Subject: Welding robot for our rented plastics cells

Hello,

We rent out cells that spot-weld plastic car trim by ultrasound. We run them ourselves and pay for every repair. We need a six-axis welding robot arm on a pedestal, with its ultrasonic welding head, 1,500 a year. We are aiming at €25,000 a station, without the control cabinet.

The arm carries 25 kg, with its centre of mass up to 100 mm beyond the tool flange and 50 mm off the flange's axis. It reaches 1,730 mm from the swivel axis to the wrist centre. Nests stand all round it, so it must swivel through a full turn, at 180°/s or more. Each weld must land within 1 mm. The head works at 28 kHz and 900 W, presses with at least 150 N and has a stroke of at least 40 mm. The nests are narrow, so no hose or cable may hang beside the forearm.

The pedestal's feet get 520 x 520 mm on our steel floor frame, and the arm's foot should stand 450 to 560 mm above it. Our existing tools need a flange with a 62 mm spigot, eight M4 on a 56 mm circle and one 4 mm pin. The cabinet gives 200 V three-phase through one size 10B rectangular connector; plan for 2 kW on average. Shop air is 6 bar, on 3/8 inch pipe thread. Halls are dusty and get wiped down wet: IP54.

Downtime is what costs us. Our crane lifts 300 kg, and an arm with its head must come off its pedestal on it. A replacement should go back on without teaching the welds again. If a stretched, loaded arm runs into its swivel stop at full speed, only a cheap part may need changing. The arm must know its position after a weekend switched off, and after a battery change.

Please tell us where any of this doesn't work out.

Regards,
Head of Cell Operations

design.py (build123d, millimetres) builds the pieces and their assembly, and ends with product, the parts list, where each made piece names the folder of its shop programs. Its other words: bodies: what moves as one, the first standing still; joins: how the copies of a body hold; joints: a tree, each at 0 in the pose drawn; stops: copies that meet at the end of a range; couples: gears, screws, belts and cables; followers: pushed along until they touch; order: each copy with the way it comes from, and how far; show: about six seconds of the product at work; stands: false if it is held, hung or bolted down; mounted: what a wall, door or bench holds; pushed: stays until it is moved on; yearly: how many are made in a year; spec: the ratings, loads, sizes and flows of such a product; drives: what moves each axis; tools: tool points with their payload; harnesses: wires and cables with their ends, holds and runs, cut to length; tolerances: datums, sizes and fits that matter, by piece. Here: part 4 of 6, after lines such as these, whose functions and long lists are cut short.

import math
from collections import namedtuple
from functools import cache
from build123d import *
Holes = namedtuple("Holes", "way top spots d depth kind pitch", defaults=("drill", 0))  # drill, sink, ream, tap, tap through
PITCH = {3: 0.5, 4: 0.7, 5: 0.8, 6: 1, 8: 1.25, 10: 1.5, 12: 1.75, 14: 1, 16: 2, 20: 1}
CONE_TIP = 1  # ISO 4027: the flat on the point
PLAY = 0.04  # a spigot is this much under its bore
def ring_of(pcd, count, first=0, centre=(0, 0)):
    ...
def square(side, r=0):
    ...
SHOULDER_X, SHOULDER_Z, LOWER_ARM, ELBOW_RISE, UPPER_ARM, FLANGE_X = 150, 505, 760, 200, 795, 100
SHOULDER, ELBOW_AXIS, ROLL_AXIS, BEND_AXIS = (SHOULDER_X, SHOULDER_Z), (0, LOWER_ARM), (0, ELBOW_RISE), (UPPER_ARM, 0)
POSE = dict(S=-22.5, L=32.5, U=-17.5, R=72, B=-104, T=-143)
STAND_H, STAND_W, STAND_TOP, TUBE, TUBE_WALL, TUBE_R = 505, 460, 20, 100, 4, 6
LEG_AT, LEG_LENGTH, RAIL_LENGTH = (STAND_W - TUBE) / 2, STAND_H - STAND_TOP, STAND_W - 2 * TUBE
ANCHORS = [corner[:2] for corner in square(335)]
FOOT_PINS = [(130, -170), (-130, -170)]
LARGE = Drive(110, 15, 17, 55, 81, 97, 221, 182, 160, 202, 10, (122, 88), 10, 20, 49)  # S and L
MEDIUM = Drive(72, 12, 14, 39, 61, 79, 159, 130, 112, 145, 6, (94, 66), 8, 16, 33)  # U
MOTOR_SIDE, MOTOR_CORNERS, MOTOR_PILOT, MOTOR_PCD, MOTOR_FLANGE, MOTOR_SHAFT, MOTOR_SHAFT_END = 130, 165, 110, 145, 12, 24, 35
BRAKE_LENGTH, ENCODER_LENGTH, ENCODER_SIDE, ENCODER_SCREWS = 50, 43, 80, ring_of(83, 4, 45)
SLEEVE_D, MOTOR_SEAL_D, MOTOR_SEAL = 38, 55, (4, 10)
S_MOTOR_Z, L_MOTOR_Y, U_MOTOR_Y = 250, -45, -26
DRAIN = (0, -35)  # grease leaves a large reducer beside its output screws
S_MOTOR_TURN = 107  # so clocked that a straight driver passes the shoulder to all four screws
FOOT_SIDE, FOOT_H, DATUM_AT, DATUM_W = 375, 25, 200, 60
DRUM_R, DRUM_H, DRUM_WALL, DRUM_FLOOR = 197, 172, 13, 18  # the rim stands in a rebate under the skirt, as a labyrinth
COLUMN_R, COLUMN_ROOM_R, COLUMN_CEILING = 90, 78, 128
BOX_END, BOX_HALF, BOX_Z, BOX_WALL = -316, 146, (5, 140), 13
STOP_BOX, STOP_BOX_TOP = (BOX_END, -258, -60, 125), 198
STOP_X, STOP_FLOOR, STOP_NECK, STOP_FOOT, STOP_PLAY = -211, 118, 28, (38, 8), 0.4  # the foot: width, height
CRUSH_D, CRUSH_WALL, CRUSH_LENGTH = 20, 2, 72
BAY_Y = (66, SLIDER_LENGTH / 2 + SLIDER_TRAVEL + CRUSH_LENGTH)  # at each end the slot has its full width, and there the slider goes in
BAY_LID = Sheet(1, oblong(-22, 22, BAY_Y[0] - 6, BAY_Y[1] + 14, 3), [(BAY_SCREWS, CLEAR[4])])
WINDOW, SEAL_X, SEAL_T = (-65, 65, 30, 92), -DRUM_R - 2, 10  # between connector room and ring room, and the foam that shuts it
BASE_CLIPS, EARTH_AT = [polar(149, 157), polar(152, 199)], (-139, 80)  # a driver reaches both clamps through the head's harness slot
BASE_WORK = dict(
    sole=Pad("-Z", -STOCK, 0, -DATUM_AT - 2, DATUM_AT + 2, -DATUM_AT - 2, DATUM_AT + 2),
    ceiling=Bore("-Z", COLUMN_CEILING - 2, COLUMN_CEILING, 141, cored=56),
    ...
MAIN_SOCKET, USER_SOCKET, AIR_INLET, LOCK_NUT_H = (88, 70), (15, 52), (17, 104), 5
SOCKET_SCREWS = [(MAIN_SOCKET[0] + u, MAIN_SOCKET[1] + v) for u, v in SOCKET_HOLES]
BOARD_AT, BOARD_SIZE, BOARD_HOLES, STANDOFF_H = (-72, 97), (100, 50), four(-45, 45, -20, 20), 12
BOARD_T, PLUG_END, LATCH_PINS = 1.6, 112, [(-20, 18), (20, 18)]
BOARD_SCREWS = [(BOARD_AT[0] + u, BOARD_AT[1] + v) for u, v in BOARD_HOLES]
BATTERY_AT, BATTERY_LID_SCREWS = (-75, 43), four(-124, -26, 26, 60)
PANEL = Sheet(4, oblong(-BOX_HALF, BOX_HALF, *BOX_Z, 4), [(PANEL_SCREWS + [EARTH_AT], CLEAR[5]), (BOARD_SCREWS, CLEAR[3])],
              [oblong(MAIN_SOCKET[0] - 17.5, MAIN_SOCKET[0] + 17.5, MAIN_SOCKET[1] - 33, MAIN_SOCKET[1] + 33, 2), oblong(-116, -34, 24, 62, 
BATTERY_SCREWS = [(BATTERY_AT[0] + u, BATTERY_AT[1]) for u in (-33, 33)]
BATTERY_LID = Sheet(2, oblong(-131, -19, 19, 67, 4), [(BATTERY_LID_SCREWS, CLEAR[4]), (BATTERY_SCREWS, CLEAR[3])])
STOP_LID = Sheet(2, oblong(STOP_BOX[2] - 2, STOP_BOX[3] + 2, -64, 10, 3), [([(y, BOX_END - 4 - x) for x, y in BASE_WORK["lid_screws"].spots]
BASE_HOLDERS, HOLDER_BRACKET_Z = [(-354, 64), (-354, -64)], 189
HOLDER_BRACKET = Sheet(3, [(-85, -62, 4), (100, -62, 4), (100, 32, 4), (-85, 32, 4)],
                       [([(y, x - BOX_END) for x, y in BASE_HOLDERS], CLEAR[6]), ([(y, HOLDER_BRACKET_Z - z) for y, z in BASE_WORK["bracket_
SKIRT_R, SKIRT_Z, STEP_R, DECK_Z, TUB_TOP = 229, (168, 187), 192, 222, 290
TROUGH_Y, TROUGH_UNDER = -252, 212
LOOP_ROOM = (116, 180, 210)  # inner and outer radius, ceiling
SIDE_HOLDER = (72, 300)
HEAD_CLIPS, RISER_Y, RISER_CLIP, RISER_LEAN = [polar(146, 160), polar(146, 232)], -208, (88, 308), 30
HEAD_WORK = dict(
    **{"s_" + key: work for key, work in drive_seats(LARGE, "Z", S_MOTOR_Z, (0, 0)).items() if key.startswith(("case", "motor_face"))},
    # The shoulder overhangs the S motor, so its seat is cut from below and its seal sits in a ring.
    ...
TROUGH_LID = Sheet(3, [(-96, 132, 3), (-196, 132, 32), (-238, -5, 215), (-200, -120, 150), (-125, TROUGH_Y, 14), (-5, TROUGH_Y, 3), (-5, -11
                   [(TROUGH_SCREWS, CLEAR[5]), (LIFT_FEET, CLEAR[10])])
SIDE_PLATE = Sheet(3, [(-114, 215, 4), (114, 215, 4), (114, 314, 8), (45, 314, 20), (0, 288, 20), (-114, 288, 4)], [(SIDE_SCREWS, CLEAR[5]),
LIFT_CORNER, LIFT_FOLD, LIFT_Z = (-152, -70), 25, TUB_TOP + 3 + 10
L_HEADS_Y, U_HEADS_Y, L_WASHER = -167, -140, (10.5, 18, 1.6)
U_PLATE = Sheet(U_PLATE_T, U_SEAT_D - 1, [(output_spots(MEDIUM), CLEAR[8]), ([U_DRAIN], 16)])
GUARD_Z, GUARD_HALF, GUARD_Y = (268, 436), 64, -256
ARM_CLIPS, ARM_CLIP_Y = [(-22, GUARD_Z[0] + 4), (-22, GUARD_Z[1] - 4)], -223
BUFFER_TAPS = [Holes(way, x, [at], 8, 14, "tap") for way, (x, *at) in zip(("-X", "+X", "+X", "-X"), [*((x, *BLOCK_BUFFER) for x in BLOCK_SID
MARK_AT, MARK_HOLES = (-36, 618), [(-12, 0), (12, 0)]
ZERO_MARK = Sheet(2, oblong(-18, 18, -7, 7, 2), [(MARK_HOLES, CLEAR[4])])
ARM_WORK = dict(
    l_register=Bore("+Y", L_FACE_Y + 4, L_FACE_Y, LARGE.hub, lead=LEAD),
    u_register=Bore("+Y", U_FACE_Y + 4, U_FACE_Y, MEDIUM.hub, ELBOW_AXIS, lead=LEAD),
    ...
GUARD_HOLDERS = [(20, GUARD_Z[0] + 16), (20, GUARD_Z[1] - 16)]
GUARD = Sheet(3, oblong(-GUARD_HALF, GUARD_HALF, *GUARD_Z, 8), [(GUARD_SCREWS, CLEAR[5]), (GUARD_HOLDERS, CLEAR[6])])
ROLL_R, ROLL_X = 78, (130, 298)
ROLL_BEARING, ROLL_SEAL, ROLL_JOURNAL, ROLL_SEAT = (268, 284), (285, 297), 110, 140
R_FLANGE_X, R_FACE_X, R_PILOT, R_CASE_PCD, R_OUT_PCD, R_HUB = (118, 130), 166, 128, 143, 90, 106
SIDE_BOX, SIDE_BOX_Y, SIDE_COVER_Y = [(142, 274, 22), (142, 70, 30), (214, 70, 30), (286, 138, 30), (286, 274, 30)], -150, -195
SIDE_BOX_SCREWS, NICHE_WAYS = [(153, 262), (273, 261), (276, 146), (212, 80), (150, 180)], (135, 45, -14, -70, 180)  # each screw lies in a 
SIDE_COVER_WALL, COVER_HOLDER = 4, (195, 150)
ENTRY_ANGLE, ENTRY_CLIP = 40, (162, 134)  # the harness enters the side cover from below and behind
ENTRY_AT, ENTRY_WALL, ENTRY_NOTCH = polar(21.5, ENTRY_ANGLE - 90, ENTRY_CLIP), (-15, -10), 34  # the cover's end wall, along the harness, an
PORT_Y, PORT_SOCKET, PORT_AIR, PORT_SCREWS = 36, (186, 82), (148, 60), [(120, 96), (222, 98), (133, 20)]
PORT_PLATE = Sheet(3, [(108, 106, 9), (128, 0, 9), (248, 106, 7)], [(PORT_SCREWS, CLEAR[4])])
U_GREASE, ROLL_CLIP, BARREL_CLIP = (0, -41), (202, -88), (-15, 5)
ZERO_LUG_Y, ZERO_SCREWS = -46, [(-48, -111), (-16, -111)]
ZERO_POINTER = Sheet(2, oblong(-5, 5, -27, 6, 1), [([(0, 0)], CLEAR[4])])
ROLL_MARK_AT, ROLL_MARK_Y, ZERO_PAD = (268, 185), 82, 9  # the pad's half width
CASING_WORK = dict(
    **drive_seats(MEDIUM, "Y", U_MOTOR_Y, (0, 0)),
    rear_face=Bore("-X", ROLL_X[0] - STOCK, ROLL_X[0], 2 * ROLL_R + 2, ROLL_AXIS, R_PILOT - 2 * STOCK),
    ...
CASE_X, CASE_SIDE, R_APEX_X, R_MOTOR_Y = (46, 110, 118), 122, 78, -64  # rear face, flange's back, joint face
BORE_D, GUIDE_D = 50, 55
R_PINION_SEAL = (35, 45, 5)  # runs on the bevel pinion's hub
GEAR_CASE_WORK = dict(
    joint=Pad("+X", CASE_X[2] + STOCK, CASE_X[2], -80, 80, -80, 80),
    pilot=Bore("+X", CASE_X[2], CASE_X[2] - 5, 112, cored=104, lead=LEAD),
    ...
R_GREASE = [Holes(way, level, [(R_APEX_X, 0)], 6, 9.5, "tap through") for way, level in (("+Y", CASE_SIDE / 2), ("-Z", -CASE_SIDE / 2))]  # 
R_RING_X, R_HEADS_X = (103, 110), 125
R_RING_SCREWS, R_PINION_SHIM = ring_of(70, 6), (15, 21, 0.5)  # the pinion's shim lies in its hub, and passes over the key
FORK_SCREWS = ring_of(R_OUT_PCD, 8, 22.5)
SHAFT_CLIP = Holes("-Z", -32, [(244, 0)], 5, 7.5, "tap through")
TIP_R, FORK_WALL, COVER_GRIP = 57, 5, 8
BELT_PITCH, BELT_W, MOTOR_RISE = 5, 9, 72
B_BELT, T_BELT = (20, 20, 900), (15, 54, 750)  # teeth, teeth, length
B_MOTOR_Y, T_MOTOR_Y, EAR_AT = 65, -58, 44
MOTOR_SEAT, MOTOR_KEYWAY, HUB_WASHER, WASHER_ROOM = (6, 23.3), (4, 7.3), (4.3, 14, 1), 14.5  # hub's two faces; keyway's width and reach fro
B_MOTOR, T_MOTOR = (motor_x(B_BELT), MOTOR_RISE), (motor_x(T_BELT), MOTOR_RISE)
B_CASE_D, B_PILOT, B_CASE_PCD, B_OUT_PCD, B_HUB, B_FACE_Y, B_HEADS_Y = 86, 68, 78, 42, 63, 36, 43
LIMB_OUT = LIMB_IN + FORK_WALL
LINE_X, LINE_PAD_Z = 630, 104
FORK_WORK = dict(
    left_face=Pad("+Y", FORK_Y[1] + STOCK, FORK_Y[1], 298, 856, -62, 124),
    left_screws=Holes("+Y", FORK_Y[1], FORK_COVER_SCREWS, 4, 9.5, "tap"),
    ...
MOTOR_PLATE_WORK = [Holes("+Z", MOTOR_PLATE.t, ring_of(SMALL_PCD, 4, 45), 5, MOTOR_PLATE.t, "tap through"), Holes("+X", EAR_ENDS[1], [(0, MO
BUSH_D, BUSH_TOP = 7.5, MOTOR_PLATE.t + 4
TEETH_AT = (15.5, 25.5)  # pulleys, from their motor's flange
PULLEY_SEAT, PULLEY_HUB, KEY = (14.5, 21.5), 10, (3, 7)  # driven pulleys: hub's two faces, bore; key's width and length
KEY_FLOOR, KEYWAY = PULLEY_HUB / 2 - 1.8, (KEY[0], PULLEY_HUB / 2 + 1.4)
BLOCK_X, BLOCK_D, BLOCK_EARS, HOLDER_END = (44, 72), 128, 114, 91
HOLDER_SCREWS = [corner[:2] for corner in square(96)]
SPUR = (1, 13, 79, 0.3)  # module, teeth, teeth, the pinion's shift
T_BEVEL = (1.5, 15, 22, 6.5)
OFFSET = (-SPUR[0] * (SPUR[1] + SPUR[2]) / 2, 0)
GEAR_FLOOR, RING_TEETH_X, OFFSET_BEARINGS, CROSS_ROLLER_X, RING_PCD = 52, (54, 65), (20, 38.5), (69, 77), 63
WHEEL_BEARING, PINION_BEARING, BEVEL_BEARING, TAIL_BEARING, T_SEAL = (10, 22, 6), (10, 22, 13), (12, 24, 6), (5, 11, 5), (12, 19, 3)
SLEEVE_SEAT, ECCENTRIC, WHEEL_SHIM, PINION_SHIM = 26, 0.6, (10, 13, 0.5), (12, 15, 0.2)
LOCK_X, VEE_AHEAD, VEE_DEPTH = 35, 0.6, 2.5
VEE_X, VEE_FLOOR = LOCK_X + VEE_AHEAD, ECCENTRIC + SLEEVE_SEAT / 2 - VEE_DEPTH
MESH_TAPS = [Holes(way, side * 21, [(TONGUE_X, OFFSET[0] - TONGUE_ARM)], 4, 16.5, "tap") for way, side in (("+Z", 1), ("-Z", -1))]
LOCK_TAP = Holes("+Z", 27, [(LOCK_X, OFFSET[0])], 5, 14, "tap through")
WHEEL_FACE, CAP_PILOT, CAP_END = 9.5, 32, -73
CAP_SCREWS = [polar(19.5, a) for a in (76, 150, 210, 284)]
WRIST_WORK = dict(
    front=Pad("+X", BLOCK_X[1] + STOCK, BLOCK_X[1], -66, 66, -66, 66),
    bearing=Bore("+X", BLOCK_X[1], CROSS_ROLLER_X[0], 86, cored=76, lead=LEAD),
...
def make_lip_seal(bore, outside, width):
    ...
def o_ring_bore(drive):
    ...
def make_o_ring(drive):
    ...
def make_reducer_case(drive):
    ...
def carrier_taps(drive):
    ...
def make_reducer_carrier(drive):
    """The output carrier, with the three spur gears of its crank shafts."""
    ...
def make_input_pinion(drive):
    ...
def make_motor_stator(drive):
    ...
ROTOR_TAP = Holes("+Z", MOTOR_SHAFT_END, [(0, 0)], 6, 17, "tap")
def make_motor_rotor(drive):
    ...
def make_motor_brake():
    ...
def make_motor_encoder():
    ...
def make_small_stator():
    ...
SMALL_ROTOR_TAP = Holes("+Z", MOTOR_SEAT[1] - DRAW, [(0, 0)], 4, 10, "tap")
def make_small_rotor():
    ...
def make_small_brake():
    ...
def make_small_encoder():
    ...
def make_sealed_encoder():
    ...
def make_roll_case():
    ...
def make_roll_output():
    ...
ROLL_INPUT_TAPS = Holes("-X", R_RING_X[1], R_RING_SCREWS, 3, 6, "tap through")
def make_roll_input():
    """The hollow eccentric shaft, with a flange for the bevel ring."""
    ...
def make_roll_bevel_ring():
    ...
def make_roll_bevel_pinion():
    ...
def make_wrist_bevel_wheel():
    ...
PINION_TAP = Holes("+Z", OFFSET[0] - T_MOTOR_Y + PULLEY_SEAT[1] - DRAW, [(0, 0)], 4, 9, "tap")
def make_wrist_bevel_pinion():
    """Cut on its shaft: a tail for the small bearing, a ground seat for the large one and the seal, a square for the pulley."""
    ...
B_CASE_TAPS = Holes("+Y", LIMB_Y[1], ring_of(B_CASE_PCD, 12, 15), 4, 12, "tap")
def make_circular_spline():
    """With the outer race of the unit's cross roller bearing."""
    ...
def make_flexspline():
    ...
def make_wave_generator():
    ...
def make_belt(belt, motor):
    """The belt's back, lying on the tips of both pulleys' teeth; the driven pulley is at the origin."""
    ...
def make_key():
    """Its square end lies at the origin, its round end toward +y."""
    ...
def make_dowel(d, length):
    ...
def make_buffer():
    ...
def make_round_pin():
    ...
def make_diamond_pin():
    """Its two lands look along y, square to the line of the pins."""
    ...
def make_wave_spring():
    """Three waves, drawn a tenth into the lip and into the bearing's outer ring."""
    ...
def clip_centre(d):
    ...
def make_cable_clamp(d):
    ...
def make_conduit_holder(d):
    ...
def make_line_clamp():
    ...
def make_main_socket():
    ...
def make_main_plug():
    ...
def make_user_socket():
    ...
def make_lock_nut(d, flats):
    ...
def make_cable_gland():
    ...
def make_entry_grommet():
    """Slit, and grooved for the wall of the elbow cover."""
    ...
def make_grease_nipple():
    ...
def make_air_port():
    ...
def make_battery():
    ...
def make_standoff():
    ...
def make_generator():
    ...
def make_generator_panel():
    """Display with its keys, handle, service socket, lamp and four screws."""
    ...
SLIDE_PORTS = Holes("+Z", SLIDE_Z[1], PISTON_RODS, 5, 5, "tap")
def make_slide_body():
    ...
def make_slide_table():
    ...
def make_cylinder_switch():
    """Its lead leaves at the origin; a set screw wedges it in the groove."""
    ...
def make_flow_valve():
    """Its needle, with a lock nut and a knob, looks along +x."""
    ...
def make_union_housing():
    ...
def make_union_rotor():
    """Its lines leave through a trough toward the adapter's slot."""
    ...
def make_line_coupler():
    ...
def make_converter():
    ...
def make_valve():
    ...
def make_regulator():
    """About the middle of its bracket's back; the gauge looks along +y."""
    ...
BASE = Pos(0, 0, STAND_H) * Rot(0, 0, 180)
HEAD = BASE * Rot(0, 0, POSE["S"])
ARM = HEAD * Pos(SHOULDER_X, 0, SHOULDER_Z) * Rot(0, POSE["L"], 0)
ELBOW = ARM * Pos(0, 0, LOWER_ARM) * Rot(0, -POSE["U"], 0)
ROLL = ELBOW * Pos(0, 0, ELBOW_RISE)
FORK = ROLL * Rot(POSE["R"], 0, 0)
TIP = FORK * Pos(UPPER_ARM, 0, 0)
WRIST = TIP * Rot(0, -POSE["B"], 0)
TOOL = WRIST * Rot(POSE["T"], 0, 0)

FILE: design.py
FRAMES = {"base": BASE, "turning head": HEAD, "lower arm": ARM, "elbow": ELBOW, "fork": FORK, "wrist": WRIST, "flange": TOOL}

S_MOTOR, L_MOTOR, U_MOTOR = HEAD * facing("-Z", S_MOTOR_Z, turn=S_MOTOR_TURN), HEAD * facing("-Y", L_MOTOR_Y, SHOULDER, 180), ELBOW * facing("-Y", U_MOTOR_Y, turn=180)
S_CASE, L_CASE, U_CASE = HEAD * facing("-Z", S_MOTOR_Z), HEAD * facing("-Y", L_MOTOR_Y, SHOULDER), ELBOW * facing("-Y", U_MOTOR_Y)
S_CARRIER, L_CARRIER, U_CARRIER = BASE * facing("-Z", S_MOTOR_Z, turn=90), ARM * facing("-Y", L_MOTOR_Y, turn=90), ARM * facing("-Y", U_MOTOR_Y, ELBOW_AXIS, 90)
R_DRIVE = ROLL * facing("+Y", R_MOTOR_Y, (R_APEX_X, 0))
B_DRIVE, T_DRIVE = FORK * facing("+Y", B_MOTOR_Y, B_MOTOR, 180), FORK * facing("-Y", T_MOTOR_Y, T_MOTOR, 180)
SMALL_DRIVES = [R_DRIVE, B_DRIVE, T_DRIVE]
BELT_DRIVES = SMALL_DRIVES[1:]
BAYS = [BASE * Pos(STOP_X, 0) * Rot(0, 0, turn) for turn in (180, 0)]
T_SHAFT_TURN = -POSE["T"] * SPUR[2] / SPUR[1]
T_OFFSET, T_INPUT = WRIST * Pos(0, *OFFSET) * Rot(T_SHAFT_TURN, 0, 0), WRIST * Rot(0, T_SHAFT_TURN * T_BEVEL[2] / T_BEVEL[1], 0)
B_DRIVEN, T_DRIVEN = TIP * facing("+Y", B_MOTOR_Y, turn=90), T_INPUT * facing("-Y", T_MOTOR_Y, turn=90)
R_PINION, R_RING = ROLL * facing("-Y", 0, (R_APEX_X, 0)), ROLL * facing("+X", R_APEX_X, turn=180)
T_PINION, T_WHEEL = T_INPUT * facing("-Y", OFFSET[0]), T_OFFSET * facing("+X", turn=180)
PANEL_OUT = BOX_END - PANEL.t
SOCKET = BASE * facing("-X", PANEL_OUT, MAIN_SOCKET)
BOARD = BASE * facing("+X", BOX_END + STANDOFF_H, BOARD_AT)
BATTERY = BASE * facing("+X", PANEL_OUT, BATTERY_AT)
AIR_PORTS = [BASE * facing("-X", PANEL_OUT, AIR_INLET), ELBOW * facing("+Y", PORT_Y + PORT_PLATE.t, PORT_AIR)]
REGULATOR = ELBOW * Pos(sum(x for x, _ in REGULATOR_SCREWS) / 2, VALVE_EDGE, REGULATOR_SCREWS[0][1])
SWITCH_PLACES = {name: TOOL * facing("+Z", z, (sum(SWITCH_GROOVE[:2]) / 2, side * (SLIDE_HALF - SWITCH_GROOVE[2] / 2)), 90 - 90 * side) for name, (side, z) in SWITCHES.items()}
COOLING = TOOL * Pos(CLAMP_END + clip_centre(COOLING_D)[2], 0, COOLING_TOP)


def laid(axis, level):
    """Where a flat sheet lies that is drawn in the link's own cross coordinates."""
    return Location(across(axis, level))


def belt_place(way, level, motor):
    return FORK * facing(way, level, BEND_AXIS, math.degrees(math.atan2(motor[1], motor[0] - UPPER_ARM))) * Pos(0, 0, TEETH_AT[0] + 0.5)


# Cable clamps: piece, body, place
CLAMPS = {
    "trunk_base": ("Trunk clamp-1", "base", BASE * facing("+Z", DRUM_FLOOR, BASE_CLIPS[0], 157)),
    "trunk_head": ("Trunk clamp-2", "turning head", HEAD * facing("-Z", LOOP_ROOM[2], HEAD_CLIPS[0], 160)),
    "leads_base": ("Lead clamp-1", "base", BASE * facing("+Z", DRUM_FLOOR, BASE_CLIPS[1], 199)),
    "leads_head": ("Lead clamp-2", "turning head", HEAD * facing("-Z", LOOP_ROOM[2], HEAD_CLIPS[1], 52)),
    "riser": ("Conduit clamp-1", "turning head", HEAD * facing("-Y", RISER_Y, RISER_CLIP, 180 - RISER_LEAN)),
    "arm_low": ("Conduit clamp-2", "lower arm", ARM * facing("-Y", ARM_CLIP_Y, ARM_CLIPS[0])),
    "arm_high": ("Conduit clamp-3", "lower arm", ARM * facing("-Y", ARM_CLIP_Y, ARM_CLIPS[1])),
    "entry": ("Conduit clamp-4", "elbow", ELBOW * facing("-Y", SIDE_BOX_Y, ENTRY_CLIP, ENTRY_ANGLE - 90)),
    "roll": ("Small lead clamp-1", "elbow", ELBOW * facing("-Z", 267, ROLL_CLIP, 180)),
    "barrel": ("Motor lead clamp-1", "elbow", ELBOW * facing("+Z", CASING_WORK["barrel_screw"].top, BARREL_CLIP, 180)),
    "shaft": ("Small lead clamp-2", "fork", FORK * facing(SHAFT_CLIP.way, SHAFT_CLIP.top, SHAFT_CLIP.spots[0], 180)),
    "rear": ("Lead clamp-3", "elbow", ELBOW * facing("+Z", VALVE_Z, VALVE_CLIP, -90)),
    "coupler": ("Lead clamp-4", "elbow", ELBOW * facing("+Z", VALVE_Z, COUPLER_CLIP, 90)),
    "tube": ("Tube clamp-1", "weld slide", TOOL * facing("+X", CLAMP_END, TUBE_CLIP, 180))}
COUPLER = CLAMPS["coupler"][2] * Pos(*clip_centre(CLIP_D["Lead clamp"]))
# Conduit holders: piece, body, place, thickness of what they are screwed to
HOLDERS = [*((f"Conduit holder-{k + 1}", "base", BASE * facing("-Z", HOLDER_BRACKET_Z - HOLDER_BRACKET.t, at), HOLDER_BRACKET.t) for k, at in enumerate(BASE_HOLDERS)),
           ("Conduit holder-3", "turning head", HEAD * facing("-Y", TROUGH_Y - SIDE_PLATE.t, SIDE_HOLDER, -35), SIDE_PLATE.t),
           *((f"Small conduit holder-{k + 1}", "lower arm", ARM * facing("-Y", GUARD_Y - GUARD.t, at), GUARD.t) for k, at in enumerate(GUARD_HOLDERS)),
           ("Small conduit holder-3", "elbow", ELBOW * facing("-Y", SIDE_COVER_Y, COVER_HOLDER, ENTRY_ANGLE - 90), SIDE_COVER_WALL),
           ("Small conduit holder-4", "elbow", ELBOW * facing("+Z", VALVE_Z, VALVE_HOLDER), VALVE_PLATE.t)]
# Hub ends: body, place of the washer
HUB_ENDS = [("B input", TIP * facing("-Y", WAVE_Y[0])), ("B input", B_DRIVEN * Pos(0, 0, PULLEY_SEAT[1])), ("T input", T_DRIVEN * Pos(0, 0, PULLEY_SEAT[1])),
            *((axis + " rotor", motor * Pos(0, 0, MOTOR_SEAT[1])) for axis, motor in zip("RBT", SMALL_DRIVES)), ("T shaft", T_WHEEL * facing("-Z", WHEEL_FACE))]


def seats(body, way, level, spots, frame=None):
    """Screws of that body whose heads bear at that level."""
    return [(body, (frame or FRAMES[body]) * facing(way, level, at)) for at in spots]


def into(body, holes, grip, frame=None):
    """Screws that go into these tapped holes through so much grip."""
    return seats(body, holes.way, holes.top + grip * float(holes.way[0] + "1"), holes.spots, frame)


# Every screw but the earth screw goes in with medium thread lock, which also seals the plugs and the screws whose holes open into a grease room.
# The joint faces of covers, gear cases and reducers get liquid gasket. Neither is drawn
SCREWS = {
    "Anchor screw": ("ISO4762 M16x45", seats("base", "+Z", FOOT_H + 3, ANCHORS)),
    "S output screw": ("ISO4762 M10x40", seats("base", "-Z", COLUMN_CEILING, BASE_WORK["output_screws"].spots)),
    "S case screw": ("ISO4762 M10x45", into("turning head", HEAD_WORK["s_case_screws"], LARGE.back - LARGE.seat)),
    "L case screw": ("ISO4762 M10x45", into("turning head", HEAD_WORK["l_case_screws"], LARGE.back - LARGE.seat)),
    "L output screw": ("ISO4762 M10x40", seats("lower arm", "-Y", L_HEADS_Y - L_WASHER[2], ARM_WORK["l_screws"].spots)),
    "U case screw": ("ISO4762 M6x35", into("elbow", CASING_WORK["case_screws"], MEDIUM.back - MEDIUM.seat)),
    "U output screw": ("ISO4762 M8x55", seats("lower arm", "-Y", U_HEADS_Y - U_PLATE.t, ARM_WORK["u_screws"].spots)),
    "S motor screw": ("ISO4762 M8x25", seats("turning head", "+Z", S_MOTOR_Z + MOTOR_FLANGE, HEAD_WORK["s_motor_screws"].spots)),
    "L motor screw": ("ISO4762 M8x25", into("turning head", HEAD_WORK["l_motor_screws"], MOTOR_FLANGE)),
    "U motor screw": ("ISO4762 M8x25", into("elbow", CASING_WORK["motor_screws"], MOTOR_FLANGE)),
    "Large pinion screw": ("ISO4762 M6x65", [(axis + " rotor", motor * Pos(0, 0, LARGE.face - 8)) for axis, motor in (("S", S_MOTOR), ("L", L_MOTOR))]),
    "U pinion screw": ("ISO4762 M6x50", [("U rotor", U_MOTOR * Pos(0, 0, MEDIUM.face - 8))]),
    "Grease plug": ("ISO4762 M8x10", seats("turning head", "+Z", S_MOTOR_Z, HEAD_WORK["s_grease"].spots) + seats("base", "-Z", COLUMN_CEILING, [DRAIN])
                    + into("lower arm", ARM_WORK["l_drain"], 0) + into("lower arm", ARM_WORK["u_drain"], 0)),
    "Mark screw": ("ISO7380 M4x8", into("lower arm", ARM_WORK["mark_holes"], ZERO_MARK.t) + into("elbow", CASING_WORK["mark_holes"], ZERO_MARK.t)),
    "Blanking screw": ("ISO7380 M6x8", into("turning head", HEAD_WORK["lug_holes"], 0) + into("lower arm", ARM_WORK["block_holes"], 0)
                       + into("elbow", CASING_WORK["barrel_hole"], 0)),  # in the holes for the zeroing gauge
    "Small grease plug": ("ISO4026 M6x6", [seat for holes in R_GREASE for seat in into("elbow", holes, 0, ROLL)] + into("wrist", T_DRAIN, 0) + into("fork", B_GREASE, 0, TIP)),
    "Wrist grease plug": ("ISO4026 M10x10", into("wrist", T_FILLER, 0)),
    "Earth screw": ("ISO4762 M5x12", into("base", BASE_WORK["earth_screw"], PANEL.t)),
    "Connector plate screw": ("ISO4762 M5x12", into("base", BASE_WORK["panel_screws"], PANEL.t)),
    "Socket screw": ("ISO4762 M4x8", seats("base", "-X", PANEL_OUT - 4, SOCKET_SCREWS)),
    "Battery lid screw": ("ISO4762 M4x6", seats("base", "-X", PANEL_OUT - BATTERY_LID.t, BATTERY_LID_SCREWS)),
    "Battery screw": ("ISO4762 M3x8", seats("base", "-X", PANEL_OUT - BATTERY_LID.t, BATTERY_SCREWS)),
    "Standoff screw": ("ISO4762 M3x8", seats("base", "-X", PANEL_OUT, BOARD_SCREWS)),
    "Board screw": ("ISO4762 M3x8", seats("base", "+X", BOX_END + STANDOFF_H + BOARD_T, BOARD_SCREWS)),
    "Stop lid screw": ("ISO4762 M5x10", into("base", BASE_WORK["lid_screws"], STOP_LID.t)),
    "Tube lid screw": ("ISO7380 M4x8", into("base", BASE_WORK["bay_screws"], BAY_LID.t)),
    "Conduit bracket screw": ("ISO4762 M6x12", into("base", BASE_WORK["bracket_screws"], HOLDER_BRACKET.t)),
    "Trough lid screw": ("ISO4762 M5x12", into("turning head", HEAD_WORK["trough_screws"], TROUGH_LID.t)),
    "Side plate screw": ("ISO4762 M5x12", into("turning head", HEAD_WORK["side_screws"], SIDE_PLATE.t)),
    "Lifting bracket screw": ("ISO4762 M10x30", into("turning head", HEAD_WORK["lift_screws"], LIFT_Z - TUB_TOP)),
    "Guard screw": ("ISO4762 M5x12", into("lower arm", ARM_WORK["guard_screws"], GUARD.t)),
    "Clamp screw": ("ISO4762 M5x10", [(body, place * Pos(0, 0, CLIP_TAB)) for _, body, place in CLAMPS.values()]),
    "Conduit holder screw": ("ISO4762 M6x12", [(body, place * facing("-Z", -grip)) for _, body, place, grip in HOLDERS]),
    "R case screw": ("ISO4762 M5x30", into("elbow", CASING_WORK["rear_screws"], ROLL_X[0] - CASE_X[1])),
    "R output screw": ("ISO4762 M6x50", seats("fork", "-X", R_HEADS_X, ring_of(R_OUT_PCD, 8))),
    "Bevel ring screw": ("ISO4762 M3x12", seats("R input", "-X", R_RING_X[0], ROLL_INPUT_TAPS.spots, ROLL)),
    "R motor screw": ("ISO4762 M5x14", into("elbow", GEAR_CASE_WORK["motor_screws"], 6, ROLL)),
    "Elbow cover screw": ("ISO4762 M5x16", seats("elbow", "-Y", SIDE_BOX_Y - 6, SIDE_BOX_SCREWS)),
    "Port plate screw": ("ISO4762 M4x10", into("elbow", CASING_WORK["port_screws"], PORT_PLATE.t)),
    "Pointer screw": ("ISO4762 M4x10", into("elbow", CASING_WORK["zero_screws"], ZERO_POINTER.t)),
    "Valve plate screw": ("ISO4762 M6x16", into("elbow", CASING_WORK["top_screws"], VALVE_PLATE.t)),
    "Valve screw": ("ISO4762 M4x35", seats("elbow", "+Z", VALVE_Z + VALVE_H, VALVE_SCREWS)),
    "Regulator screw": ("ISO4762 M4x8", seats("elbow", "+Y", VALVE_EDGE + 3, REGULATOR_SCREWS)),
    "Fork screw": ("ISO4762 M6x45", seats("fork", "-X", ROLL_BEARING[0], FORK_SCREWS)),
    "B motor screw": ("ISO4762 M5x12", seats("fork", "-Z", -6, MOTOR_PLATE_WORK[0].spots, B_DRIVE)),
    "T motor screw": ("ISO4762 M5x12", seats("fork", "-Z", -6, MOTOR_PLATE_WORK[0].spots, T_DRIVE)),
    "B plate screw": ("ISO4762 M5x20", into("fork", FORK_WORK["left_ear_screws"], BUSH_TOP)),
    "T plate screw": ("ISO4762 M5x20", into("fork", FORK_WORK["right_ear_screws"], BUSH_TOP)),
    "Jack screw": ("ISO4026 M3x10", [seat for place in BELT_DRIVES for seat in seats("fork", "+X", EAR_AT + BUSH_D / 2 + 10, MOTOR_PLATE_WORK[1].spots, place)]),
    "B case screw": ("ISO4762 M4x16", seats("fork", "+Y", 75, FORK_WORK["unit_screws"].spots)),
    "B output screw": ("ISO4762 M6x16", seats("wrist", "+Y", B_HEADS_Y, WRIST_WORK["unit_screws"].spots)),
    "Left cover screw": ("ISO4762 M4x16", into("fork", FORK_WORK["left_screws"], COVER_GRIP)),
    "Right cover screw": ("ISO4762 M4x14", into("fork", FORK_WORK["right_screws"], COVER_GRIP)),
    "Line bar screw": ("ISO4762 M5x14", into("fork", FORK_WORK["line_screws"], LINE_BAR.t)),
    "Line clamp screw": ("ISO4762 M6x35", seats("fork", "+Z", LINE_PAD_Z + LINE_BAR.t + LINE_CLAMP_GRIP, LINE_CLAMP_SCREWS)),
    "Hub screw": ("ISO7380 M4x8", [(body, place * Pos(0, 0, 1)) for body, place in HUB_ENDS]),

    "Mesh screw": ("ISO4026 M4x16", [seat for tap, slot in zip(MESH_TAPS, TONGUE_SLOTS) for seat in into("wrist", tap._replace(top=slot.floor), 16)]),
    "Sleeve lock screw": ("ISO4027 M5x16", into("wrist", LOCK_TAP._replace(top=VEE_FLOOR + VEE_AHEAD + CONE_TIP / 2), 16)),
    "Stay screw": ("ISO7380 M4x8", into("wrist", WRIST_WORK["stay_screws"], UNION_STAY.t)),
    "Union screw": ("ISO4026 M5x16", into("flange", UNION_LOCK._replace(top=(PLAY - UNION_SEAT) / 2), 16)),
    "Trunnion screw": ("ISO4762 M4x12", seats("wrist", "-Y", TRUNNION_WORK[1].top, CAP_SCREWS)),
    "Bearing holder screw": ("ISO4762 M5x25", seats("wrist", "+X", HOLDER_END - 5.5, HOLDER_SCREWS)),
    "Ring gear screw": ("ISO4762 M4x20", seats("flange", "-X", RING_GEAR_WORK[1].top, RING_GEAR_WORK[1].spots)),
    "Adapter screw": ("ISO4762 M4x12", seats("flange", "+X", ADAPTER_X[1] - 7, TOOL_SCREWS)),
    "Slide screw": ("ISO4762 M5x35", seats("flange", "+X", SLIDE_HEADS_X, SLIDE_SCREWS)),
    "Stack clamp screw": ("ISO4762 M5x60", seats("weld slide", "+X", CLAMP_END - CLAMP_SINK, CLAMP_SCREWS, TOOL)),
    "Pinch screw": ("ISO4762 M5x45", seats("weld slide", "+Y", CLAMP_HALF, PINCH_SCREWS, TOOL))}

# Bearings: catalogue name, sizes, grams, the inner and the outer ring's body, places
BEARINGS = {
    "Roll bearing": ("ball bearing 6822 2RS C4, 110 x 140 x 16", (ROLL_JOURNAL, ROLL_SEAT, 16), 500, "fork", "elbow", [ROLL * facing("+X", ROLL_BEARING[0])]),
    "Bend input bearing": ("ball bearing 6902 2RS, 15 x 28 x 7, contact seals", (15, 28, 7), 16, "B input", "fork", [TIP * facing("+Y", y) for y in B_BEARINGS]),
    "Trunnion bearing": ("ball bearing 6810 2RS C4, 50 x 65 x 7", (50, 65, 7), 52, "wrist", "fork", [TIP * facing("+Y", -LIMB_OUT)]),
    "Bevel shaft bearing": ("BEARING 6901", BEVEL_BEARING, 0, "T input", "wrist", [WRIST * facing("+Y", BEVEL_BEARING_Y[0])]),
    "Tail bearing": ("BEARING 685", TAIL_BEARING, 0, "T input", "wrist", [WRIST * facing("-Y", WRIST_WORK["tail_seat"].floor)]),
    "Wheel bearing": ("BEARING 6900", WHEEL_BEARING, 0, "T shaft", "wrist", [WRIST * facing("+X", OFFSET_BEARINGS[0], OFFSET)]),
    "Pinion bearing": ("needle roller bearing NA4900, 10 x 22 x 13", PINION_BEARING, 23, "T shaft", "wrist", [WRIST * facing("+X", OFFSET_BEARINGS[1], OFFSET)]),
    "Flange bearing": ("cross roller bearing RA7008, 70 x 86 x 8", (70, 86, 8), 100, "flange", "wrist", [WRIST * facing("+X", CROSS_ROLLER_X[0])])}


def screws(name):
    size, places = SCREWS[name]
    return [place * make_screw(size) for _, place in places]


def rings(name, make):
    return [place * make(*BEARINGS[name][1]) for place in BEARINGS[name][-1]]


def clamps(name):
    return [place * make_cable_clamp(CLIP_D[name]) for copy, _, place in CLAMPS.values() if copy.startswith(name)]


def holders(name):
    return [place * make_conduit_holder(CONDUIT_D[name]) for copy, _, place, _ in HOLDERS if copy.startswith(name)]


if __name__ == "__main__":
    leg, rail, large_o_ring = make_pedestal_leg(), make_pedestal_rail(), make_o_ring(LARGE)
    motor_plate, pulley_flange, pointer, mark = make_motor_plate(), make_pulley_flange(), make_zero_pointer(), make_zero_mark()
    crush_tube, tube_lid, clamp_bush = make_crush_tube(), make_crush_tube_lid(), make_clamp_bush()
    main_drives = [(S_MOTOR, LARGE), (L_MOTOR, LARGE), (U_MOTOR, MEDIUM)]
    assembly = Compound(children=[
        BASE * make_base(),  # Base-1
        *[Pos(u, v) * leg for u, v, _ in square(2 * LEG_AT)],  # Pedestal leg
        *[Rot(0, 0, a) * facing("+X", -RAIL_LENGTH / 2, (LEG_AT, z)) * rail for a in (0, 180, 90, 270) for z in (TUBE / 2, LEG_LENGTH - TUBE / 2)],  # Pedestal rail
        BASE * Pos(0, 0, -STAND_TOP) * make_pedestal_top(),  # Pedestal top-1
        BASE * Pos(0, 0, TUBE - STAND_H) * make_generator(),  # Ultrasonic generator-1
        BASE * Pos(0, 0, TUBE - STAND_H) * make_generator_panel(),  # Generator panel-1
        *[BASE * Pos(*at, FOOT_H) * make_ring(17, 30, 3) for at in ANCHORS],  # Anchor washer
        BASE * Pos(*FOOT_PINS[0]) * make_round_pin(),  # Foot dowel-1
        BASE * Pos(*FOOT_PINS[1]) * make_diamond_pin(),  # Diamond dowel-1
        BASE * laid("X", PANEL_OUT) * make_connector_plate(),  # Connector plate-1
        SOCKET * make_main_socket(),  # Main socket-1
        SOCKET * make_main_plug(),  # Main plug-1
        BASE * facing("-X", PANEL_OUT, USER_SOCKET) * make_user_socket(),  # User socket-1
        ELBOW * facing("+Y", PORT_Y + PORT_PLATE.t, PORT_SOCKET) * make_user_socket(),  # User socket-2
        *[place * make_air_port() for place in AIR_PORTS],  # Air port
        *[place * make_lock_nut(20, 24) for place in (BASE * facing("+X", BOX_END, USER_SOCKET), ELBOW * facing("-Y", PORT_Y, PORT_SOCKET))],  # Socket nut
        *[place * make_lock_nut(14, 17) for place in (BASE * facing("+X", BOX_END, AIR_INLET), ELBOW * facing("-Y", PORT_Y, PORT_AIR))],  # Air port nut
        BASE * laid("X", PANEL_OUT - BATTERY_LID.t) * make_battery_lid(),  # Battery lid-1
        BATTERY * make_battery(),  # Encoder battery-1
        BOARD * make_battery_board(),  # Battery board-1
        *[BASE * facing("+X", BOX_END, at) * make_standoff() for at in BOARD_SCREWS],  # Standoff
        BASE * Pos(STOP_X, 0) * make_stop_slider(),  # Stop slider-1
        *[bay * facing("-Y", BAY_Y[1], (0, STOP_FLOOR + CRUSH_D / 2)) * crush_tube for bay in BAYS],  # Crush tube
        *[bay * laid("Z", BOX_Z[1]) * tube_lid for bay in BAYS],  # Crush tube lid
        BASE * laid("X", SEAL_X - SEAL_T) * make_harness_seal(),  # Harness seal-1
        BASE * facing("+Z", STOP_BOX_TOP + STOP_LID.t, (BOX_END - 4, 0), 90) * make_stop_lid(),  # Stop lid-1
        BASE * facing("-Z", HOLDER_BRACKET_Z, (BOX_END, 0), 90) * make_conduit_bracket(),  # Conduit bracket-1
        *holders("Conduit holder"),  # Conduit holder
        *holders("Small conduit holder"),  # Small conduit holder
        HEAD * make_turning_head(),  # Turning head-1
        S_MOTOR * make_seal_ring(),  # Seal ring-1
        *[place * make_reducer_case(LARGE) for place in (S_CASE, L_CASE)],  # Large reducer case
        *[place * make_reducer_carrier(LARGE) for place in (S_CARRIER, L_CARRIER)],  # Large reducer carrier
        *[place * make_input_pinion(LARGE) for place in (S_MOTOR, L_MOTOR)],  # Large input pinion
        *[place * Pos(0, 0, LARGE.seat + 0.775) * large_o_ring for place in (S_CASE, L_CASE)],  # Large O-ring
        *[place * make_motor_stator(LARGE) for place in (S_MOTOR, L_MOTOR)],  # Large motor stator
        *[place * make_motor_rotor(LARGE) for place in (S_MOTOR, L_MOTOR)],  # Large motor rotor
        *[place * Pos(0, 0, -LARGE.stator) * make_motor_brake() for place in (S_MOTOR, L_MOTOR)],  # Large motor brake
        *[place * Pos(0, 0, -LARGE.stator - BRAKE_LENGTH) * make_motor_encoder() for place in (S_MOTOR, L_MOTOR)],  # Large motor encoder
        *[place * Pos(0, 0, MOTOR_SEAL[0]) * make_lip_seal(SLEEVE_D, MOTOR_SEAL_D, 6) for place, _ in main_drives],  # Motor shaft seal
        HEAD * laid("Z", TUB_TOP) * make_trough_lid(),  # Trough lid-1
        HEAD * laid("Y", HEAD_WORK["side_screws"].top) * make_trough_side_plate(),  # Trough side plate-1
        HEAD * facing("+X", LIFT_CORNER[0], (LIFT_CORNER[1], LIFT_Z), 90) * make_lifting_bracket(),  # Lifting bracket-1
        HEAD * laid("Z", TUB_TOP + TROUGH_LID.t) * make_left_bracket_foot(),  # Left bracket foot-1
        HEAD * laid("Z", TUB_TOP + TROUGH_LID.t) * make_right_bracket_foot(),  # Right bracket foot-1
        *[place * make_buffer() for holes in BUFFER_TAPS for _, place in into("lower arm", holes, 0)],  # Stop buffer
        *[place * make_grease_nipple() for _, place in into("turning head", HEAD_WORK["grease_screw"], 0) + into("elbow", CASING_WORK["grease_screw"], 0)],  # Grease nipple
        ARM * laid("Y", ARM_WORK["mark_holes"].top + ZERO_MARK.t) * Pos(*MARK_AT) * mark,  # Zero mark-1
        ELBOW * laid("Y", ROLL_MARK_Y + ZERO_MARK.t) * Pos(*ROLL_MARK_AT) * mark,  # Zero mark-2
        ARM * make_lower_arm(),  # Lower arm-1
        *[ARM * facing("-Y", L_HEADS_Y, at) * make_ring(*L_WASHER) for at in ARM_WORK["l_screws"].spots],  # L output washer
        ARM * laid("Y", U_HEADS_Y) * Pos(*ELBOW_AXIS) * make_pressure_plate(),  # Pressure plate-1
        ARM * laid("Y", GUARD_Y) * make_harness_guard(),  # Harness guard-1
        ELBOW * make_elbow_casing(),  # Elbow casing-1
        *[place * make_cable_gland() for _, place in into("elbow", CASING_WORK["glands"], 0)],  # Cable gland
        U_CASE * make_reducer_case(MEDIUM),  # U reducer case-1
        U_CARRIER * make_reducer_carrier(MEDIUM),  # U reducer carrier-1
        U_MOTOR * make_input_pinion(MEDIUM),  # U input pinion-1
        U_CASE * Pos(0, 0, MEDIUM.seat + 0.775) * make_o_ring(MEDIUM),  # U O-ring-1
        U_MOTOR * make_motor_stator(MEDIUM),  # U motor stator-1
        U_MOTOR * make_motor_rotor(MEDIUM),  # U motor rotor-1
        U_MOTOR * Pos(0, 0, -MEDIUM.stator) * make_motor_brake(),  # U motor brake-1
        U_MOTOR * Pos(0, 0, -MEDIUM.stator - BRAKE_LENGTH) * make_motor_encoder(),  # U motor encoder-1
        ELBOW * make_elbow_cover(),  # Elbow cover-1
        ELBOW * ENTRY * make_entry_grommet(),  # Entry grommet-1
        ELBOW * laid("Y", PORT_Y + PORT_PLATE.t) * make_port_plate(),  # Port plate-1
        *[ELBOW * laid("Y", ZERO_LUG_Y + ZERO_POINTER.t) * Pos(*at) * pointer for at in ZERO_SCREWS],  # Zero pointer
        ROLL * make_roll_gear_case(),  # Roll gear case-1
        ROLL * make_roll_case(),  # R reducer case-1
        FORK * make_roll_output(),  # R reducer output-1
        ROLL * make_roll_input(),  # R reducer input-1
        R_RING * make_roll_bevel_ring(),  # Roll bevel ring-1
        R_PINION * make_roll_bevel_pinion(),  # Roll bevel pinion-1
        ROLL * facing("-X", R_RING_X[1]) * make_bevel_ring_shim(),  # Bevel ring shim-1
        R_DRIVE * Pos(0, 0, MOTOR_SEAT[0]) * make_ring(*R_PINION_SHIM),  # Roll pinion shim-1
        ROLL * facing("+Y", GEAR_CASE_WORK["pinion_seal"].top, (R_APEX_X, 0)) * make_lip_seal(*R_PINION_SEAL),  # Roll pinion seal-1
        R_DRIVE * make_small_stator(),  # R motor stator-1
        R_DRIVE * make_small_rotor(),  # R motor rotor-1
        R_DRIVE * make_small_brake(),  # R motor brake-1
        R_DRIVE * make_sealed_encoder(),  # R motor encoder-1
        *[place * make_small_stator() for place in BELT_DRIVES],  # Wrist motor stator
        *[place * make_small_rotor() for place in BELT_DRIVES],  # Wrist motor rotor
        *[place * make_small_brake() for place in BELT_DRIVES],  # Wrist motor brake
        *[place * make_small_encoder() for place in BELT_DRIVES],  # Wrist motor encoder
        FORK * make_roll_shaft(),  # Roll shaft-1
        FORK * make_guide_tube(),  # Guide tube-1
        ROLL * facing("-X", ROLL_SEAL[1]) * make_lip_seal(ROLL_JOURNAL, ROLL_SEAT, 12),  # Roll seal-1
        ROLL * facing("+X", CASE_X[0]) * make_lip_seal(GUIDE_D, 68, 8),  # Guide tube seal-1
        FORK * make_fork(),  # Fork-1
        FORK * make_left_cover(),  # Left cover-1
        FORK * make_right_cover(),  # Right cover-1
        *[place * motor_plate for place in BELT_DRIVES],  # Motor plate
        *[place * Pos(x, 0) * clamp_bush for place in BELT_DRIVES for x in (-EAR_AT, EAR_AT)],  # Clamp bush
        B_DRIVE * make_bend_motor_pulley(),  # Bend motor pulley-1
        T_DRIVE * make_flange_motor_pulley(),  # Flange motor pulley-1
        *[place * Pos(0, 0, TEETH_AT[1]) * pulley_flange for place in BELT_DRIVES],  # Pulley flange
        B_DRIVEN * make_bend_pulley(),  # Bend pulley-1
        T_DRIVEN * make_flange_pulley(),  # Flange pulley-1
        belt_place("+Y", B_MOTOR_Y, B_MOTOR) * make_belt(B_BELT, B_MOTOR),  # Bend belt-1
        belt_place("-Y", T_MOTOR_Y, T_MOTOR) * make_belt(T_BELT, T_MOTOR),  # Flange belt-1
        *[TIP * Pos(0, y, KEY_FLOOR) * Rot(0, 0, 180 * (way == "+Y")) * make_key() for way, y in B_SHAFT_ENDS],  # Key
        *[place * make_ring(*HUB_WASHER) for _, place in HUB_ENDS],  # Hub washer
        TIP * make_bend_housing(),  # Bend housing-1
        TIP * facing("+Y", B_LIP[1]) * make_wave_spring(),  # Wave spring-1
        TIP * make_bend_input_shaft(),  # Bend input shaft-1
        TIP * make_circular_spline(),  # Circular spline-1
        TIP * make_wave_generator(),  # Wave generator-1
        WRIST * make_flexspline(),  # Flexspline-1
        WRIST * make_wrist_body(),  # Wrist body-1
        WRIST * make_trunnion(),  # Trunnion-1
        WRIST * facing("+Y", CAP_END) * make_lip_seal(*T_SEAL),  # Bevel shaft seal-1
        T_PINION * make_wrist_bevel_pinion(),  # Wrist bevel pinion-1
        T_WHEEL * make_wrist_bevel_wheel(),  # Wrist bevel wheel-1
        WRIST * facing("+Y", BEVEL_BEARING_Y[1]) * make_ring(*PINION_SHIM),  # Pinion shim-1
        *[WRIST * facing("-X", x, OFFSET) * make_ring(*WHEEL_SHIM) for x in (OFFSET_BEARINGS[0], GEAR_FLOOR)],  # Shaft shim
        T_OFFSET * make_pinion_shaft(),  # Pinion shaft-1
        WRIST * Pos(0, *OFFSET) * make_inner_spacer(),  # Inner spacer-1
        WRIST * Pos(0, *OFFSET) * make_eccentric_sleeve(),  # Eccentric sleeve-1
        WRIST * make_bearing_holder(),  # Bearing holder-1
        WRIST * facing("+X", GEAR_FLOOR - 6) * make_lip_seal(54, 60, 5),  # Rear flange seal-1
        WRIST * facing("-X", HOLDER_END - 0.5) * make_lip_seal(100, 110, 5),  # Front flange seal-1
        TOOL * make_ring_gear(),  # Ring gear-1
        TOOL * make_tool_flange(),  # Tool flange-1
        TOOL * facing("+X", FLANGE_X - 5.5, TOOL_PIN) * make_dowel(4, 10),  # Tool dowel-1
        TOOL * make_head_adapter(),  # Head adapter-1
        TOOL * make_union_rotor(),  # Union rotor-1
        WRIST * make_union_housing(),  # Union housing-1
        WRIST * laid("X", BLOCK_X[0] - UNION_STAY.t) * make_union_stay(),  # Union stay-1
        TOOL * make_slide_body(),  # Air slide body-1
        TOOL * make_slide_table(),  # Air slide table-1
        *[place * make_flow_valve() for _, place in into("flange", SLIDE_PORTS, 0)],  # Flow control valve
        TOOL * make_stack_clamp(),  # Stack clamp-1
        TOOL * Pos(STACK_X, 0) * make_converter(),  # Converter-1
        TOOL * Pos(STACK_X, 0) * make_horn(),  # Horn-1
        *[TOOL * facing("+X", x - HEAD_DOWEL[1] / 2, at) * make_dowel(*HEAD_DOWEL) for x, pins in ((SLIDE_X[0], SLIDE_PINS), (SLIDE_X[2], CLAMP_PINS)) for at in pins],  # Head dowel
        *[place * make_cylinder_switch() for place in SWITCH_PLACES.values()],  # Cylinder switch
        COOLING * make_cooling_tube(),  # Cooling tube-1
        ELBOW * Pos(0, VALVE_EDGE, VALVE_Z) * make_valve_plate(),  # Valve plate-1
        ELBOW * Pos(0, 0, VALVE_Z) * make_valve(),  # Solenoid valve-1
        REGULATOR * make_regulator(),  # Regulator-1
        COUPLER * make_line_coupler(),  # Line coupler-1
        FORK * laid("Z", LINE_PAD_Z) * make_line_bar(),  # Line bar-1
        FORK * laid("Z", LINE_PAD_Z + LINE_BAR.t) * make_line_clamp(),  # Line clamp-1
        *rings("Roll bearing", make_inner_ring),  # Roll bearing inner
        *rings("Roll bearing", make_outer_ring),  # Roll bearing outer
        *rings("Bend input bearing", make_inner_ring),  # Bend input bearing inner
        *rings("Bend input bearing", make_outer_ring),  # Bend input bearing outer
        *rings("Trunnion bearing", make_inner_ring),  # Trunnion bearing inner
        *rings("Trunnion bearing", make_outer_ring),  # Trunnion bearing outer
        *rings("Bevel shaft bearing", make_inner_ring),  # Bevel shaft bearing inner
        *rings("Bevel shaft bearing", make_outer_ring),  # Bevel shaft bearing outer
        *rings("Tail bearing", make_inner_ring),  # Tail bearing inner
        *rings("Tail bearing", make_outer_ring),  # Tail bearing outer
        *rings("Wheel bearing", make_inner_ring),  # Wheel bearing inner
        *rings("Wheel bearing", make_outer_ring),  # Wheel bearing outer
        *rings("Pinion bearing", make_inner_ring),  # Pinion bearing inner
        *rings("Pinion bearing", make_outer_ring),  # Pinion bearing outer
        *rings("Flange bearing", make_inner_ring),  # Flange bearing inner
        *rings("Flange bearing", make_outer_ring),  # Flange bearing outer
        *clamps("Trunk clamp"),  # Trunk clamp
        *clamps("Lead clamp"),  # Lead clamp
        *clamps("Tube clamp"),  # Tube clamp
        *clamps("Conduit clamp"),  # Conduit clamp
        *clamps("Small lead clamp"),  # Small lead clamp
        *clamps("Motor lead clamp"),  # Motor lead clamp
        *screws("Anchor screw"),  # Anchor screw
        *screws("S output screw"),  # S output screw
        *screws("S case screw"),  # S case screw
        *screws("L case screw"),  # L case screw
        *screws("L output screw"),  # L output screw
        *screws("U case screw"),  # U case screw
        *screws("U output screw"),  # U output screw
        *screws("S motor screw"),  # S motor screw
        *screws("L motor screw"),  # L motor screw
        *screws("U motor screw"),  # U motor screw
        *screws("Large pinion screw"),  # Large pinion screw
        *screws("U pinion screw"),  # U pinion screw
        *screws("Grease plug"),  # Grease plug
        *screws("Mark screw"),  # Mark screw
        *screws("Blanking screw"),  # Blanking screw
        *screws("Small grease plug"),  # Small grease plug
        *screws("Wrist grease plug"),  # Wrist grease plug
        *screws("Earth screw"),  # Earth screw
        *screws("Connector plate screw"),  # Connector plate screw
        *screws("Socket screw"),  # Socket screw
        *screws("Battery lid screw"),  # Battery lid screw
        *screws("Battery screw"),  # Battery screw
        *screws("Standoff screw"),  # Standoff screw
        *screws("Board screw"),  # Board screw
        *screws("Stop lid screw"),  # Stop lid screw
        *screws("Tube lid screw"),  # Tube lid screw
        *screws("Conduit bracket screw"),  # Conduit bracket screw
        *screws("Trough lid screw"),  # Trough lid screw
        *screws("Side plate screw"),  # Side plate screw
        *screws("Lifting bracket screw"),  # Lifting bracket screw
        *screws("Guard screw"),  # Guard screw
        *screws("Clamp screw"),  # Clamp screw
        *screws("Conduit holder screw"),  # Conduit holder screw
        *screws("R case screw"),  # R case screw
        *screws("R output screw"),  # R output screw
        *screws("Bevel ring screw"),  # Bevel ring screw
        *screws("R motor screw"),  # R motor screw
        *screws("Elbow cover screw"),  # Elbow cover screw
        *screws("Port plate screw"),  # Port plate screw
        *screws("Pointer screw"),  # Pointer screw
        *screws("Valve plate screw"),  # Valve plate screw
        *screws("Valve screw"),  # Valve screw
        *screws("Regulator screw"),  # Regulator screw
        *screws("Fork screw"),  # Fork screw
        *screws("B motor screw"),  # B motor screw
        *screws("T motor screw"),  # T motor screw
        *screws("B plate screw"),  # B plate screw
        *screws("T plate screw"),  # T plate screw
        *screws("Jack screw"),  # Jack screw
        *screws("B case screw"),  # B case screw
        *screws("B output screw"),  # B output screw
        *screws("Left cover screw"),  # Left cover screw
        *screws("Right cover screw"),  # Right cover screw
        *screws("Line bar screw"),  # Line bar screw
        *screws("Line clamp screw"),  # Line clamp screw
        *screws("Hub screw"),  # Hub screw
        *screws("Mesh screw"),  # Mesh screw
        *screws("Sleeve lock screw"),  # Sleeve lock screw
        *screws("Stay screw"),  # Stay screw
        *screws("Union screw"),  # Union screw
        *screws("Trunnion screw"),  # Trunnion screw
        *screws("Bearing holder screw"),  # Bearing holder screw
        *screws("Ring gear screw"),  # Ring gear screw
        *screws("Adapter screw"),  # Adapter screw
        *screws("Slide screw"),  # Slide screw
        *screws("Stack clamp screw"),  # Stack clamp screw
        *screws("Pinch screw"),  # Pinch screw
    ])


# ================================================================ product
BLUE, GREY, YELLOW, BLACK = "#1747b8 paint", "#b4b9bd paint", "#f5a91c paint", "black paint"
# The foundry brings the aluminium castings to T6 before they are machined, and 42CrMo4 comes quenched and tempered
IRON, CAST_AL, STEEL, AL, GEAR_STEEL, SHAFT_STEEL = "cast iron", "aluminium A356", "mild steel S235", "aluminium 6061-T6", "case-hardening steel 16MnCr5", "alloy steel 42CrMo4"

MADE = {
    (IRON, BLUE): ["Base", "Turning head"],
    (CAST_AL, BLUE): ["Lower arm", "Elbow casing", "Elbow cover", "Roll gear case", "Fork", "Left cover", "Right cover", "Wrist body", "Bearing holder"],
    (STEEL, GREY): ["Pedestal leg", "Pedestal rail", "Pedestal top"],
    (STEEL, BLUE): ["Stop lid", "Crush tube lid", "Trough lid", "Trough side plate", "Harness guard", "Port plate"],
    (STEEL, YELLOW): ["Left bracket foot", "Right bracket foot", "Valve plate"],
    ("structural steel S355", YELLOW): ["Lifting bracket"],
    (STEEL, BLACK): ["Conduit bracket"],
    (STEEL, "zinc steel"): ["Connector plate", "Battery lid", "Motor plate", "Line bar", "Pulley flange", "Zero pointer", "Zero mark", "Union stay"],
    ("wear steel 450 HB", "blackened steel"): ["Pressure plate"],
    (SHAFT_STEEL, "blackened steel"): ["Stop slider"],
    ("steel C45", "blackened steel"): ["Clamp bush"],
    ("stainless steel 304", "steel"): ["Bevel ring shim"],
    ("aluminium 6063-T6", "aluminium"): ["Crush tube"],
    ("foam", "black rubber"): ["Harness seal"],
    (SHAFT_STEEL, "steel"): ["Roll shaft", "Bend input shaft", "Eccentric sleeve", "Trunnion", "Tool flange", "Ring gear"],
    (GEAR_STEEL, "steel"): ["Pinion shaft"],
    ("steel C45", "steel"): ["Guide tube", "Inner spacer", "Bend housing", "Seal ring"],
    (AL, "aluminium"): ["Bend motor pulley", "Flange motor pulley", "Head adapter", "Stack clamp"],
    ("aluminium 7075-T6", "aluminium"): ["Bend pulley", "Flange pulley", "Horn"],
    ("copper", "copper"): ["Cooling tube"],
    ("FR4", "green plastic"): ["Battery board"]}

S_RATIO, U_RATIO, R_UNIT_RATIO, B_UNIT_RATIO = 121, 105, 27, 80
LARGE_REDUCER = f"cycloidal reducer RV-125N, ratio {S_RATIO}, rated 1225 N m, peak 3062 N m, main bearings 3430 N m, with input gear"
MEDIUM_REDUCER = f"cycloidal reducer RV-42N, ratio {U_RATIO}, rated 412 N m, peak 1029 N m, main bearings 1660 N m, with input gear"
ROLL_REDUCER = f"hollow cycloidal reducer, 57 mm bore, ratio {R_UNIT_RATIO}, rated 98 N m, peak 245 N m, with main bearings"
BEND_REDUCER = f"flat strain wave reducer size 25, ratio {B_UNIT_RATIO}, rated 44 N m, mean 60 N m, peak 96 N m, 5600 rpm, with cross roller bearing"
LARGE_MOTOR = "AC servo motor 200 V 1.8 kW, 11.5 N m rated, 28.7 N m peak, 4500 rpm, with 24 V brake 19.6 N m and absolute encoder"
MEDIUM_MOTOR = "AC servo motor 200 V 850 W, 5.4 N m rated, 14.2 N m peak, 5000 rpm, with 24 V brake 12.7 N m and absolute encoder"
SMALL_MOTOR = "AC servo motor 200 V 400 W, 1.27 N m rated, 3.8 N m peak, 6000 rpm, shaft 11 x 23 with key and M4 centre, with 24 V brake 1.27 N m and absolute encoder"
SEALED_MOTOR = SMALL_MOTOR + ", IP67 with M17 and M12 sockets"
AIR_SLIDE = "pneumatic slide table, twin cylinder bore 16, stroke 50, 6 bar, with guide and rubber-cushioned end stops for 0.11 J"
ROTARY_UNION = "rotary union with slip ring, two air ways 10 bar, two rings 3 kV 5 A at 28 kHz with 16 mm creepage, a 5 A earth ring and four signal rings, with screened 3 kV and signal robot cable leads and hose tails"
ULTRASONIC_GENERATOR = "ultrasonic generator 28 kHz 900 W, 230 V, with fused mains inlet and switch, 24 V control socket with two enable inputs, and touch-proof 3 kV output socket"


def female(holes):
    start = lambda at: spot(holes.way, holes.top, at)
    return [{"male": False, "d": holes.d, "pitch": PITCH[holes.d], "from": start(at), "to": start(at) - WAYS[holes.way] * holes.depth} for at in holes.spots]


def male(d, start, end):
    return [{"male": True, "d": d, "pitch": PITCH[d], "from": [0, 0, start], "to": [0, 0, end]}]


def bought(name, grams, finish="steel", material="steel", threads=()):
    return {"bought": name, "grams": grams, "finish": finish, "material": material, **({"threads": threads} if threads else {})}


def seal(size, grams):
    return bought(f"rotary shaft lip seal {size}", grams, "black rubber", "rubber NBR")


def motor(name, unit, grams, threads=()):
    return {f"{name} {part}": bought(unit, g, "steel" if part == "rotor" else BLACK, threads=threads if part == "rotor" else ()) for part, g in zip(MOTOR_PARTS, grams)}


MOTOR_PARTS = ("stator", "rotor", "brake", "encoder")
PIECES = {
    **{name: {"folder": name.lower().replace(" ", "_"), "material": material, "finish": finish} for (material, finish), names in MADE.items() for name in names},
    **{name: {"bought": size, "finish": BLUE if name.endswith(("cover screw", "Guard screw", "Trough lid screw", "Stop lid screw", "Tube lid screw", "Port plate screw", "U case screw"))
              else "zinc steel" if name.startswith(("Mark", "Blanking", "Pointer")) else "blackened steel"} for name, (size, _) in SCREWS.items()},
    **{f"{name} {ring}": bought(unit, grams / 2) if grams else {"bought": unit} for name, (unit, _, grams, *_) in BEARINGS.items() for ring in ("inner", "outer")},
    **{name: bought(f"cushioned cable clamp DIN 3016, {d} mm", d, "zinc steel") for name, d in CLIP_D.items()},
    **motor("Large motor", LARGE_MOTOR, (6300, 2400, 1900, 400), female(ROTOR_TAP)),
    **motor("U motor", MEDIUM_MOTOR, (3700, 1500, 1900, 400), female(ROTOR_TAP)),
    **motor("Wrist motor", SMALL_MOTOR, (800, 300, 480, 120), female(SMALL_ROTOR_TAP)),
    **motor("R motor", SEALED_MOTOR, (800, 300, 480, 160), female(SMALL_ROTOR_TAP)),
    "Sleeve lock screw": bought("set screw with cone point ISO 4027, M5 x 16", 1.7, "blackened steel", threads=male(5, 0, -14)),
    "Large reducer case": bought(LARGE_REDUCER, 4600, "blackened steel"),
    "Large reducer carrier": bought(LARGE_REDUCER, 9300, threads=female(carrier_taps(LARGE))),
    "Large input pinion": bought(LARGE_REDUCER, 320),
    "U reducer case": bought(MEDIUM_REDUCER, 2200, BLUE),
    "U reducer carrier": bought(MEDIUM_REDUCER, 4100, threads=female(carrier_taps(MEDIUM))),
    "U input pinion": bought(MEDIUM_REDUCER, 260),
    "R reducer case": bought(ROLL_REDUCER, 1600, BLUE),
    "R reducer output": bought(ROLL_REDUCER, 2100),
    "R reducer input": bought(ROLL_REDUCER, 500, threads=female(ROLL_INPUT_TAPS)),
    "Circular spline": bought(BEND_REDUCER, 520, threads=female(B_CASE_TAPS)),
    "Flexspline": bought(BEND_REDUCER, 220),
    "Wave generator": bought(BEND_REDUCER, 150),
    "Roll bevel pinion": bought("bevel gear, module 1.5, 20 teeth, case-hardened and lapped, with keyway and ground hub", 100),
    "Roll bevel ring": bought("bevel gear, module 1.5, 60 teeth, case-hardened and lapped", 340),
    "Wrist bevel pinion": bought("bevel pinion shaft, module 1.5, 15 teeth, case-hardened and lapped", 36, threads=female(PINION_TAP)),
    "Wrist bevel wheel": bought("bevel gear, module 1.5, 22 teeth, case-hardened and lapped, square bore", 29),
    "Bend belt": bought(f"toothed belt HTD 5M, 5 mm pitch, {BELT_W} wide, {B_BELT[2]} long", 32, "black rubber", "rubber CR"),
    "Flange belt": bought(f"toothed belt HTD 5M, 5 mm pitch, {BELT_W} wide, {T_BELT[2]} long", 26, "black rubber", "rubber CR"),
    "Large O-ring": {"bought": f"ORING {o_ring_bore(LARGE)}x2"},
    "U O-ring": {"bought": f"ORING {o_ring_bore(MEDIUM)}x2"},
    "Motor shaft seal": seal("38 x 55 x 6", 14),
    "Roll seal": seal("110 x 140 x 12", 95),
    "Guide tube seal": seal("55 x 68 x 8", 18),
    "Roll pinion seal": seal("35 x 45 x 5", 6),
    "Bevel shaft seal": seal("12 x 19 x 3", 1),
    "Rear flange seal": seal("54 x 60 x 5", 5),
    "Front flange seal": seal("100 x 110 x 5", 16),
    "Key": bought("parallel key DIN 6885 AB 3 x 3 x 7", 0.5),
    "Wave spring": bought("wave spring washer 23.5 x 27.5 x 0.3, 3 high free, 100 N at 1.5", 0.4, material="spring steel") | {"flexible": True},
    "Hub washer": bought("hardened end washer 4.3 x 14 x 1", 1.1),
    "L output washer": bought("small hardened washer ISO 7092, 10.5 x 18 x 1.6, 300 HV", 2.1),
    "Pinion shim": bought("shim ring 12 x 15, chosen from 0.1 to 0.3 thick", 0.1),
    "Roll pinion shim": bought("shim ring DIN 988, 15 x 21, chosen from 0.3 to 0.7 thick", 0.5),
    "Shaft shim": bought("shim ring 10 x 13, chosen from 0.3 to 0.7 thick", 0.2),
    **{name: bought(f"lock nut M{d} x 1", d / 3, "brass", "brass", female(Holes("+Z", LOCK_NUT_H, [(0, 0)], d, LOCK_NUT_H))) for name, d in (("Socket nut", 20), ("Air port nut", 14))},
    "Cable gland": {"bought": "GLAND M16", "finish": "black plastic"},
    "Entry grommet": bought(f"slit slide-in grommet, bore 27, for a {ENTRY_NOTCH} mm notch in a 5 mm wall", 8, "black rubber", "rubber NBR"),
    "Grease nipple": bought("grease nipple DIN 71412 A, M8", 5, "brass", "brass", male(8, 0, -6)),
    "Anchor washer": {"bought": "ISO7089 M16"},
    "Foot dowel": bought("hardened and ground locating pin, round head 12 f6, shank 12 r6", 25),
    "Diamond dowel": bought("hardened and ground locating pin, diamond head 11.95, shank 12 r6", 21),
    "Tool dowel": {"bought": "ISO2338 4x10"},
    "Head dowel": {"bought": "ISO2338 5x12"},
